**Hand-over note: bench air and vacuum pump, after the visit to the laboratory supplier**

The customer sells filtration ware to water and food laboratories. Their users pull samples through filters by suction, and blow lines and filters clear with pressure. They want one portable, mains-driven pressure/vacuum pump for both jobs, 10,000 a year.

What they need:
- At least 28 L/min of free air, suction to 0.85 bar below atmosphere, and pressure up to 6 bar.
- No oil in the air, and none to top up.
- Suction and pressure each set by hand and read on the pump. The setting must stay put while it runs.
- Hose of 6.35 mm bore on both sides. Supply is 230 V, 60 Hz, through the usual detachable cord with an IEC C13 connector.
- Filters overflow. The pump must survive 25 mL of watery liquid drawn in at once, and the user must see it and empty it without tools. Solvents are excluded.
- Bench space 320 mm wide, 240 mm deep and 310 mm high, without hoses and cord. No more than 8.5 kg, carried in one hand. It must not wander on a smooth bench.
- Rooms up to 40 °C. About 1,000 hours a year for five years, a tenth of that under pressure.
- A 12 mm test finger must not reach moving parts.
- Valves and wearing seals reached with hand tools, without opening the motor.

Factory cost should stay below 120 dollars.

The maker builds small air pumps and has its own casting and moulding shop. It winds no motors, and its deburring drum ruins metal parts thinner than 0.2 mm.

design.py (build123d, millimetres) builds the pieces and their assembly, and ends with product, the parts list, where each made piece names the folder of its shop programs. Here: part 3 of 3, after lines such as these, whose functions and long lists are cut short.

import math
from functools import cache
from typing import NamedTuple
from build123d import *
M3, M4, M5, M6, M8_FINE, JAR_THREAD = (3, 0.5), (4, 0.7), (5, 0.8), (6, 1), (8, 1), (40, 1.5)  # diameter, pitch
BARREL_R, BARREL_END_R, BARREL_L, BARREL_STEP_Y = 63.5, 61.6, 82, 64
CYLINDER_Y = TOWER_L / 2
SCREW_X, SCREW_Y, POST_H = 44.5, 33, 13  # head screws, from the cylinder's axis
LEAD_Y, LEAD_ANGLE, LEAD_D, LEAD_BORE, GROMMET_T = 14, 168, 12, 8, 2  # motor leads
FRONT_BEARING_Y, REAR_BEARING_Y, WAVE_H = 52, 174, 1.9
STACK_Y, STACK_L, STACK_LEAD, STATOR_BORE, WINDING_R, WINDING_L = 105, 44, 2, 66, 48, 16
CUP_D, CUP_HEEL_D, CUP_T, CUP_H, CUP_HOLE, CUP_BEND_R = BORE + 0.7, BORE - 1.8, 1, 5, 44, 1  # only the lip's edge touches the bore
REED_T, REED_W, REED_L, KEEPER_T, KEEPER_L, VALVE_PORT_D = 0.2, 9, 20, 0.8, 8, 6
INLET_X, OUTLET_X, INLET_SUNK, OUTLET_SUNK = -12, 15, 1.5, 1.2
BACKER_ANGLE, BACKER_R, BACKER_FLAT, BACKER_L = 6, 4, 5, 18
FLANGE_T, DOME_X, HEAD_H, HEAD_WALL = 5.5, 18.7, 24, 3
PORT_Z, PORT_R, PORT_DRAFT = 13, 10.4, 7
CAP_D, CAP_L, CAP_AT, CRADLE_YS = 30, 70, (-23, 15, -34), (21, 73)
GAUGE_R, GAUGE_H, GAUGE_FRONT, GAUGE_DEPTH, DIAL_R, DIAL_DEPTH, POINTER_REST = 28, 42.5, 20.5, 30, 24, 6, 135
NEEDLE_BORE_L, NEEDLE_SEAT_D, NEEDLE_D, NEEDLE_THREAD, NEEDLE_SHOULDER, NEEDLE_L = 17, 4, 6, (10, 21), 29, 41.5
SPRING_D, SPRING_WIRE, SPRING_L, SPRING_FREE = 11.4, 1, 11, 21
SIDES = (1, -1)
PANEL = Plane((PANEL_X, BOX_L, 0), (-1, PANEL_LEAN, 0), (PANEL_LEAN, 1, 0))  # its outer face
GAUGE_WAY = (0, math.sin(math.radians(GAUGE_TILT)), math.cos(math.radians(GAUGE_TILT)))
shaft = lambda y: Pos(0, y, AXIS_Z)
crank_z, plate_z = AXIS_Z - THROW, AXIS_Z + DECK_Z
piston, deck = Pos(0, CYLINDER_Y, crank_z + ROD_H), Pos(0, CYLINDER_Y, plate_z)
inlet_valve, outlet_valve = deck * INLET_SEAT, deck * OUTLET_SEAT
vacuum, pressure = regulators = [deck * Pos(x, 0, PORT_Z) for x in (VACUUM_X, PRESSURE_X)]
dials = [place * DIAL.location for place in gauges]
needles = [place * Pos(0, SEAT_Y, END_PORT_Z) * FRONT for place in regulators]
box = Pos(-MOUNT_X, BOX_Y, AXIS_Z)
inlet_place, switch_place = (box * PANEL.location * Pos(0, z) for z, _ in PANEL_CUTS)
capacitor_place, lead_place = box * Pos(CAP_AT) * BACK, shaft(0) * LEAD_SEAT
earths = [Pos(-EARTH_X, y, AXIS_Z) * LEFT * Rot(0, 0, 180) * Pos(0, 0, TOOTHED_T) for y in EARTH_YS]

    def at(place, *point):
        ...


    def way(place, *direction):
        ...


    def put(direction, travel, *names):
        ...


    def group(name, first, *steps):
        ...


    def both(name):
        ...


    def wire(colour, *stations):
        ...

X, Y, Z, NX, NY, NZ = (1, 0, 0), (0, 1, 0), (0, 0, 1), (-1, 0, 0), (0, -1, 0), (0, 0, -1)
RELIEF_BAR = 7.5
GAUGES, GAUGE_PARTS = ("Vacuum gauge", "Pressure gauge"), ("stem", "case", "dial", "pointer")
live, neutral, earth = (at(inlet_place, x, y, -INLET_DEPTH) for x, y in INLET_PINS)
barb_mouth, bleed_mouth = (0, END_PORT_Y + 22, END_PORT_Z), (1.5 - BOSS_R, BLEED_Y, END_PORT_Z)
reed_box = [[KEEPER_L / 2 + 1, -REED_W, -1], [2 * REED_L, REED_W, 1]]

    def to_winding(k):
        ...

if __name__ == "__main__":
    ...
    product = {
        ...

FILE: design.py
        "joints": [
            {"name": "crank", "type": "hinge", "on": "frame", "moves": "crank", "at": at(shaft(FRONT_BEARING_Y)), "axis": NY},  # this way round the fan blows inward
            {"name": "big end", "type": "hinge", "on": "crank", "moves": "piston", "at": [0, CYLINDER_Y, crank_z], "axis": Y},
            *[{"name": f"{side} knob", "type": "screw", "on": "frame", "moves": f"{side} knob", "at": at(place), "axis": NY, "pitch": M8_FINE[1], "range": [0, 3060], "comes_out": True, "holds_by": [f"Knob spring-{k}", f"Knob-{k}"]} for k, (side, place) in enumerate(zip(("vacuum", "pressure"), needles), 1)],
            *[{"name": f"{side} pointer", "type": "hinge", "on": "frame", "moves": f"{side} pointer", "at": at(place), "axis": way(place, 0, 0, turn), "range": [0, 2 * POINTER_REST], "holds_by": "load"} for side, place, turn in zip(("vacuum", "pressure"), dials, SIDES)],
            {"name": "switch", "type": "hinge", "on": "frame", "moves": "rocker", "at": at(switch_place, 0, 0, 1), "axis": way(switch_place, 0, 1, 0), "range": [0, 20], "holds_by": ["Switch-1", "Switch rocker-1"]},
        ],
        "loops": [{"between": ["frame", "piston"], "type": "slot", "at": at(piston, 0, 0, CUP_H - 0.5), "axis": Y, "along": Z}],  # the cup slides and rocks in the sleeve
        "limbs": [  # the reeds bend along their length
            {"name": name, "of": f"Reed-{k}", "box": reed_box, "at": at(place, reed_box[0][0], 0, REED_T), "axis": way(place, 0, -1, 0), "range": [0, lift], "holds_by": "load"}
            for k, (name, place, lift) in enumerate((("inlet reed", inlet_valve, 4), ("outlet reed", outlet_valve, BACKER_ANGLE)), 1)
        ],
        "stops": [{"joint": f"{side} knob", "at": 0, "between": [f"Needle-{k}", f"Regulator body-{k}"]} for k, side in enumerate(("vacuum", "pressure"), 1)],
        "springs": [
            {"copy": f"Knob spring-{k}", "from": ["frame", at(place, 0, 0, NEEDLE_SHOULDER - SPRING_L)], "to": [f"{side} knob", at(place, 0, 0, NEEDLE_SHOULDER)]}
            for k, (side, place) in enumerate(zip(("vacuum", "pressure"), needles), 1)
        ],
        "cables": [
            wire("brown", (live, NY), (at(box, -34, 118, -20), Z), (at(switch_place, 0, 0, -20), Y)),
            wire("brown", (at(switch_place, 7, 0, -20), NY), (at(box, -14, 112, 3), NY), (at(box, -16, 94, 8), NY), *to_winding(1)),
            wire("blue", (neutral, NY), (at(box, -24, 100, -20), Z), (at(box, -18, 84, -4), NY), *to_winding(0)),
            wire("red", (neutral, NY), (at(box, -24, 110, -32), NY), (at(capacitor_place, 0, -6, CAP_L + 9), NY)),  # the capacitor returns to neutral, so that the cut-out breaks both windings
            wire("black", (at(capacitor_place, 0, 6, CAP_L + 9), Y), (at(box, -32, 98, -22), Z), (at(box, -26, 80, -10), NY), (at(box, -17, 66, 1), Z), *to_winding(-1)),
            wire("green", (earth, NY), (at(box, -27, 106, -20), Z), (at(box, -8, 88, -15), NY), (at(box, -6, 42, -15), NY), (at(earths[0], 11, 0, 1.65), Z)),
            wire("green", (at(earths[1], 11, 0, 1.65), NZ), (at(box, -11, 30, -12), Y), (at(lead_place, 2, 0, 13), way(lead_place, 0, 0, -1)), (at(lead_place, 2, 0, -5), way(lead_place, 0, 0, -1)), (at(lead_place, 2, STACK_Y - BARREL_L - LEAD_Y, -8), Y)),
        ],
        "order": [
            {"put": ["Housing-1"]},
            group("piston", "Rod-1", put(NY, 30, "Rod bearing inner", "Rod bearing outer"), put(NY, 30, "Eccentric"), put(Z, 15, "Piston cup"), put(Z, 15, "Cup retainer"), put(Z, 25, "Retainer screw")),
            put(Z, 140, "@piston"),
            group("rotor", "Shaft-1", put(Y, 100, "Motor rotor"), put(NY, 70, "Main bearing inner-1", "Main bearing outer-1"), put(Y, 20, "Main bearing inner-2", "Main bearing outer-2")),
            put(Y, 100, "@rotor"),
            {"put": ["Set screw-1"], "path": [[15, 0, 0], [0, -40, 0]]},
            group("stator", "Motor shell-1", put(Y, 90, "Motor stator"), put(way(lead_place, 0, 0, 1), 10, "Grommet")),
            put(Y, 120, "@stator"),
            put(Y, 10, "Wave washer"),
            put(Y, 35, "Rear shield"),
            put(Y, 120, *both("Through bolt")),
            group("fan", "Fan-1", put(Y, 15, "Fan clamp")),
            put(NY, 30, "@fan"),
            put(NY, 15, "Circlip"),
            put(NY, 35, "Guard"),
            put(Z, 35, "Cylinder sleeve"),
            group("valves", "Valve plate-1", put(NZ, 8, "Reed-1"), put(NZ, 8, "Keeper-1"), put(NZ, 12, "Inlet valve screw"), put(Z, 8, "Reed-2"), put(Z, 8, "Reed backer"), put(Z, 8, "Keeper-2"), put(Z, 12, "Outlet valve screw"), put(NZ, 8, "Cylinder O-ring"), put(Z, 8, "Head seal")),
            put(Z, 15, "@valves"),
            put(Z, 15, "Head"),
            put(Z, 45, *both("Head screw")),
            group("handle", "Handle-1", put(NZ, 25, *both("Handle spacer"))),
            put(Z, 30, "@handle"),
            put(Z, 20, *both("Handle washer")),
            put(Z, 50, *both("Handle screw")),
            *[step for k in (1, 2, 3, 4) for step in (group(f"foot {k}", f"Foot stud-{k}", put(NZ, 15, f"Foot-{k}")), put(NZ, 15, f"@foot {k}"))],  # each foot is moulded on its stud
            *[put(NX, 15, *both(f"Earth {part}")) for part in ("toothed washer", "tag", "lock washer", "screw")],
            put(NX, 15, "Box base"),
            *[put(NX, 60, *[f"Box {part}-{k}" for k in (1, 2, 3, 4)]) for part in ("washer", "lock washer", "screw")],
            put(PANEL.z_dir, 40, "Mains inlet"),
            put(PANEL.z_dir, 25, "Switch", "Switch rocker"),
            put(NX, 50, "Capacitor"),
            put(NX, 60, "Box cover"),
            put(NX, 45, *both("Cover screw")),
            put(Y, 20, "Relief valve"),
            put(NX, 20, "Reducing bush"),
            put(NX, 20, "Long nipple"),
            put(X, 20, "Hexagon nipple"),
            put(NX, 20, "Regulator body-1"),
            put(X, 20, "Regulator body-2"),
            put(NX, 15, "Port plug-1"),
            put(X, 15, "Port plug-2"),
            put(Y, 15, *both("Hose barb")),
            *[step for k in (1, 2) for step in (group(f"knob {k}", f"Needle-{k}", put(NY, 25, f"Knob-{k}"), put(Y, 35, f"Knob spring-{k}")), put(NY, 25, f"@knob {k}"))],  # each knob is moulded on its needle

            *[put(GAUGE_WAY, 15, *[f"{name} {part}" for part in GAUGE_PARTS]) for name in GAUGES],
            put(NZ, 15, *both("Jar gasket")),
            put(NZ, 15, "Float seat"),
            put(NZ, 20, "Dip tube"),
            group("trap", "Jar-1", put(Z, 70, "Float cage"), put(Z, 70, "Float")),
            {"put": ["@trap"], "path": [[0, 0, -22], [-60, 0, 0]]},
            group("muffler", "Pressure jar-1", put(NZ, 60, "Jar grip"), put(Z, 70, "Filter holder"), put(Z, 40, "Filter")),
            put(NZ, 20, "@muffler"),
        ],
        "show": [
            {"move": {"switch": 20}, "seconds": 0.4},
            {"move": {"crank": 720, "pressure pointer": 186}, "seconds": 1.8, "steady": True},
            {"move": {"crank": 1440, "pressure knob": 720, "pressure pointer": 0, "vacuum pointer": 235}, "seconds": 1.8, "steady": True},
            {"move": {"crank": 2160, "vacuum knob": 720, "vacuum pointer": 70}, "seconds": 1.8, "steady": True},
            {"move": {"switch": 0, "vacuum pointer": 0}, "seconds": 0.6},
        ],
        "spec": {
            "volts": 230,
            "watts": 280,  # drawn from the mains at full pressure
            "mates": [["Head-1", "G1/4"], ["Regulator body-1", "G1/8"]],
            "loads": [{"in": name, "bar": RELIEF_BAR} for name in ("Cylinder sleeve-1", "Head-1", "Regulator body-2", "Pressure jar-1")] + [{"on": "Handle-1", "newtons": 75, "way": Z, "at": at(deck, 0, SCREW_Y + 34, FLANGE_T + 56)}],
            "flows": [
                {"of": "air", "bar": 6.9, "bore": 3, "in": at(vacuum, *barb_mouth), "out": at(pressure, *barb_mouth), "open": {"inlet reed": 4, "outlet reed": 5}, "shut": {"inlet reed": 0, "outlet reed": 0}},  # the reeds lift in turn, never together
                {"of": "air", "bar": 1, "bore": 3, "in": at(vacuum, *barb_mouth), "out": at(deck, INLET_X, REED_L, -1.5)},
                {"of": "air", "bar": 6.9, "bore": 3, "in": at(deck, DOME_X, 0, PORT_Z), "out": at(pressure, *barb_mouth)},
                {"of": "air", "bar": 6.9, "bore": 1, "in": at(pressure, *barb_mouth), "out": at(pressure, *bleed_mouth), "open": {"pressure knob": 2160}, "shut": {"pressure knob": 0}},
                {"of": "air", "bar": 1, "bore": 1, "in": at(vacuum, *barb_mouth), "out": at(vacuum, *bleed_mouth), "open": {"vacuum knob": 2160}, "shut": {"vacuum knob": 0}},
            ],
        },
    }
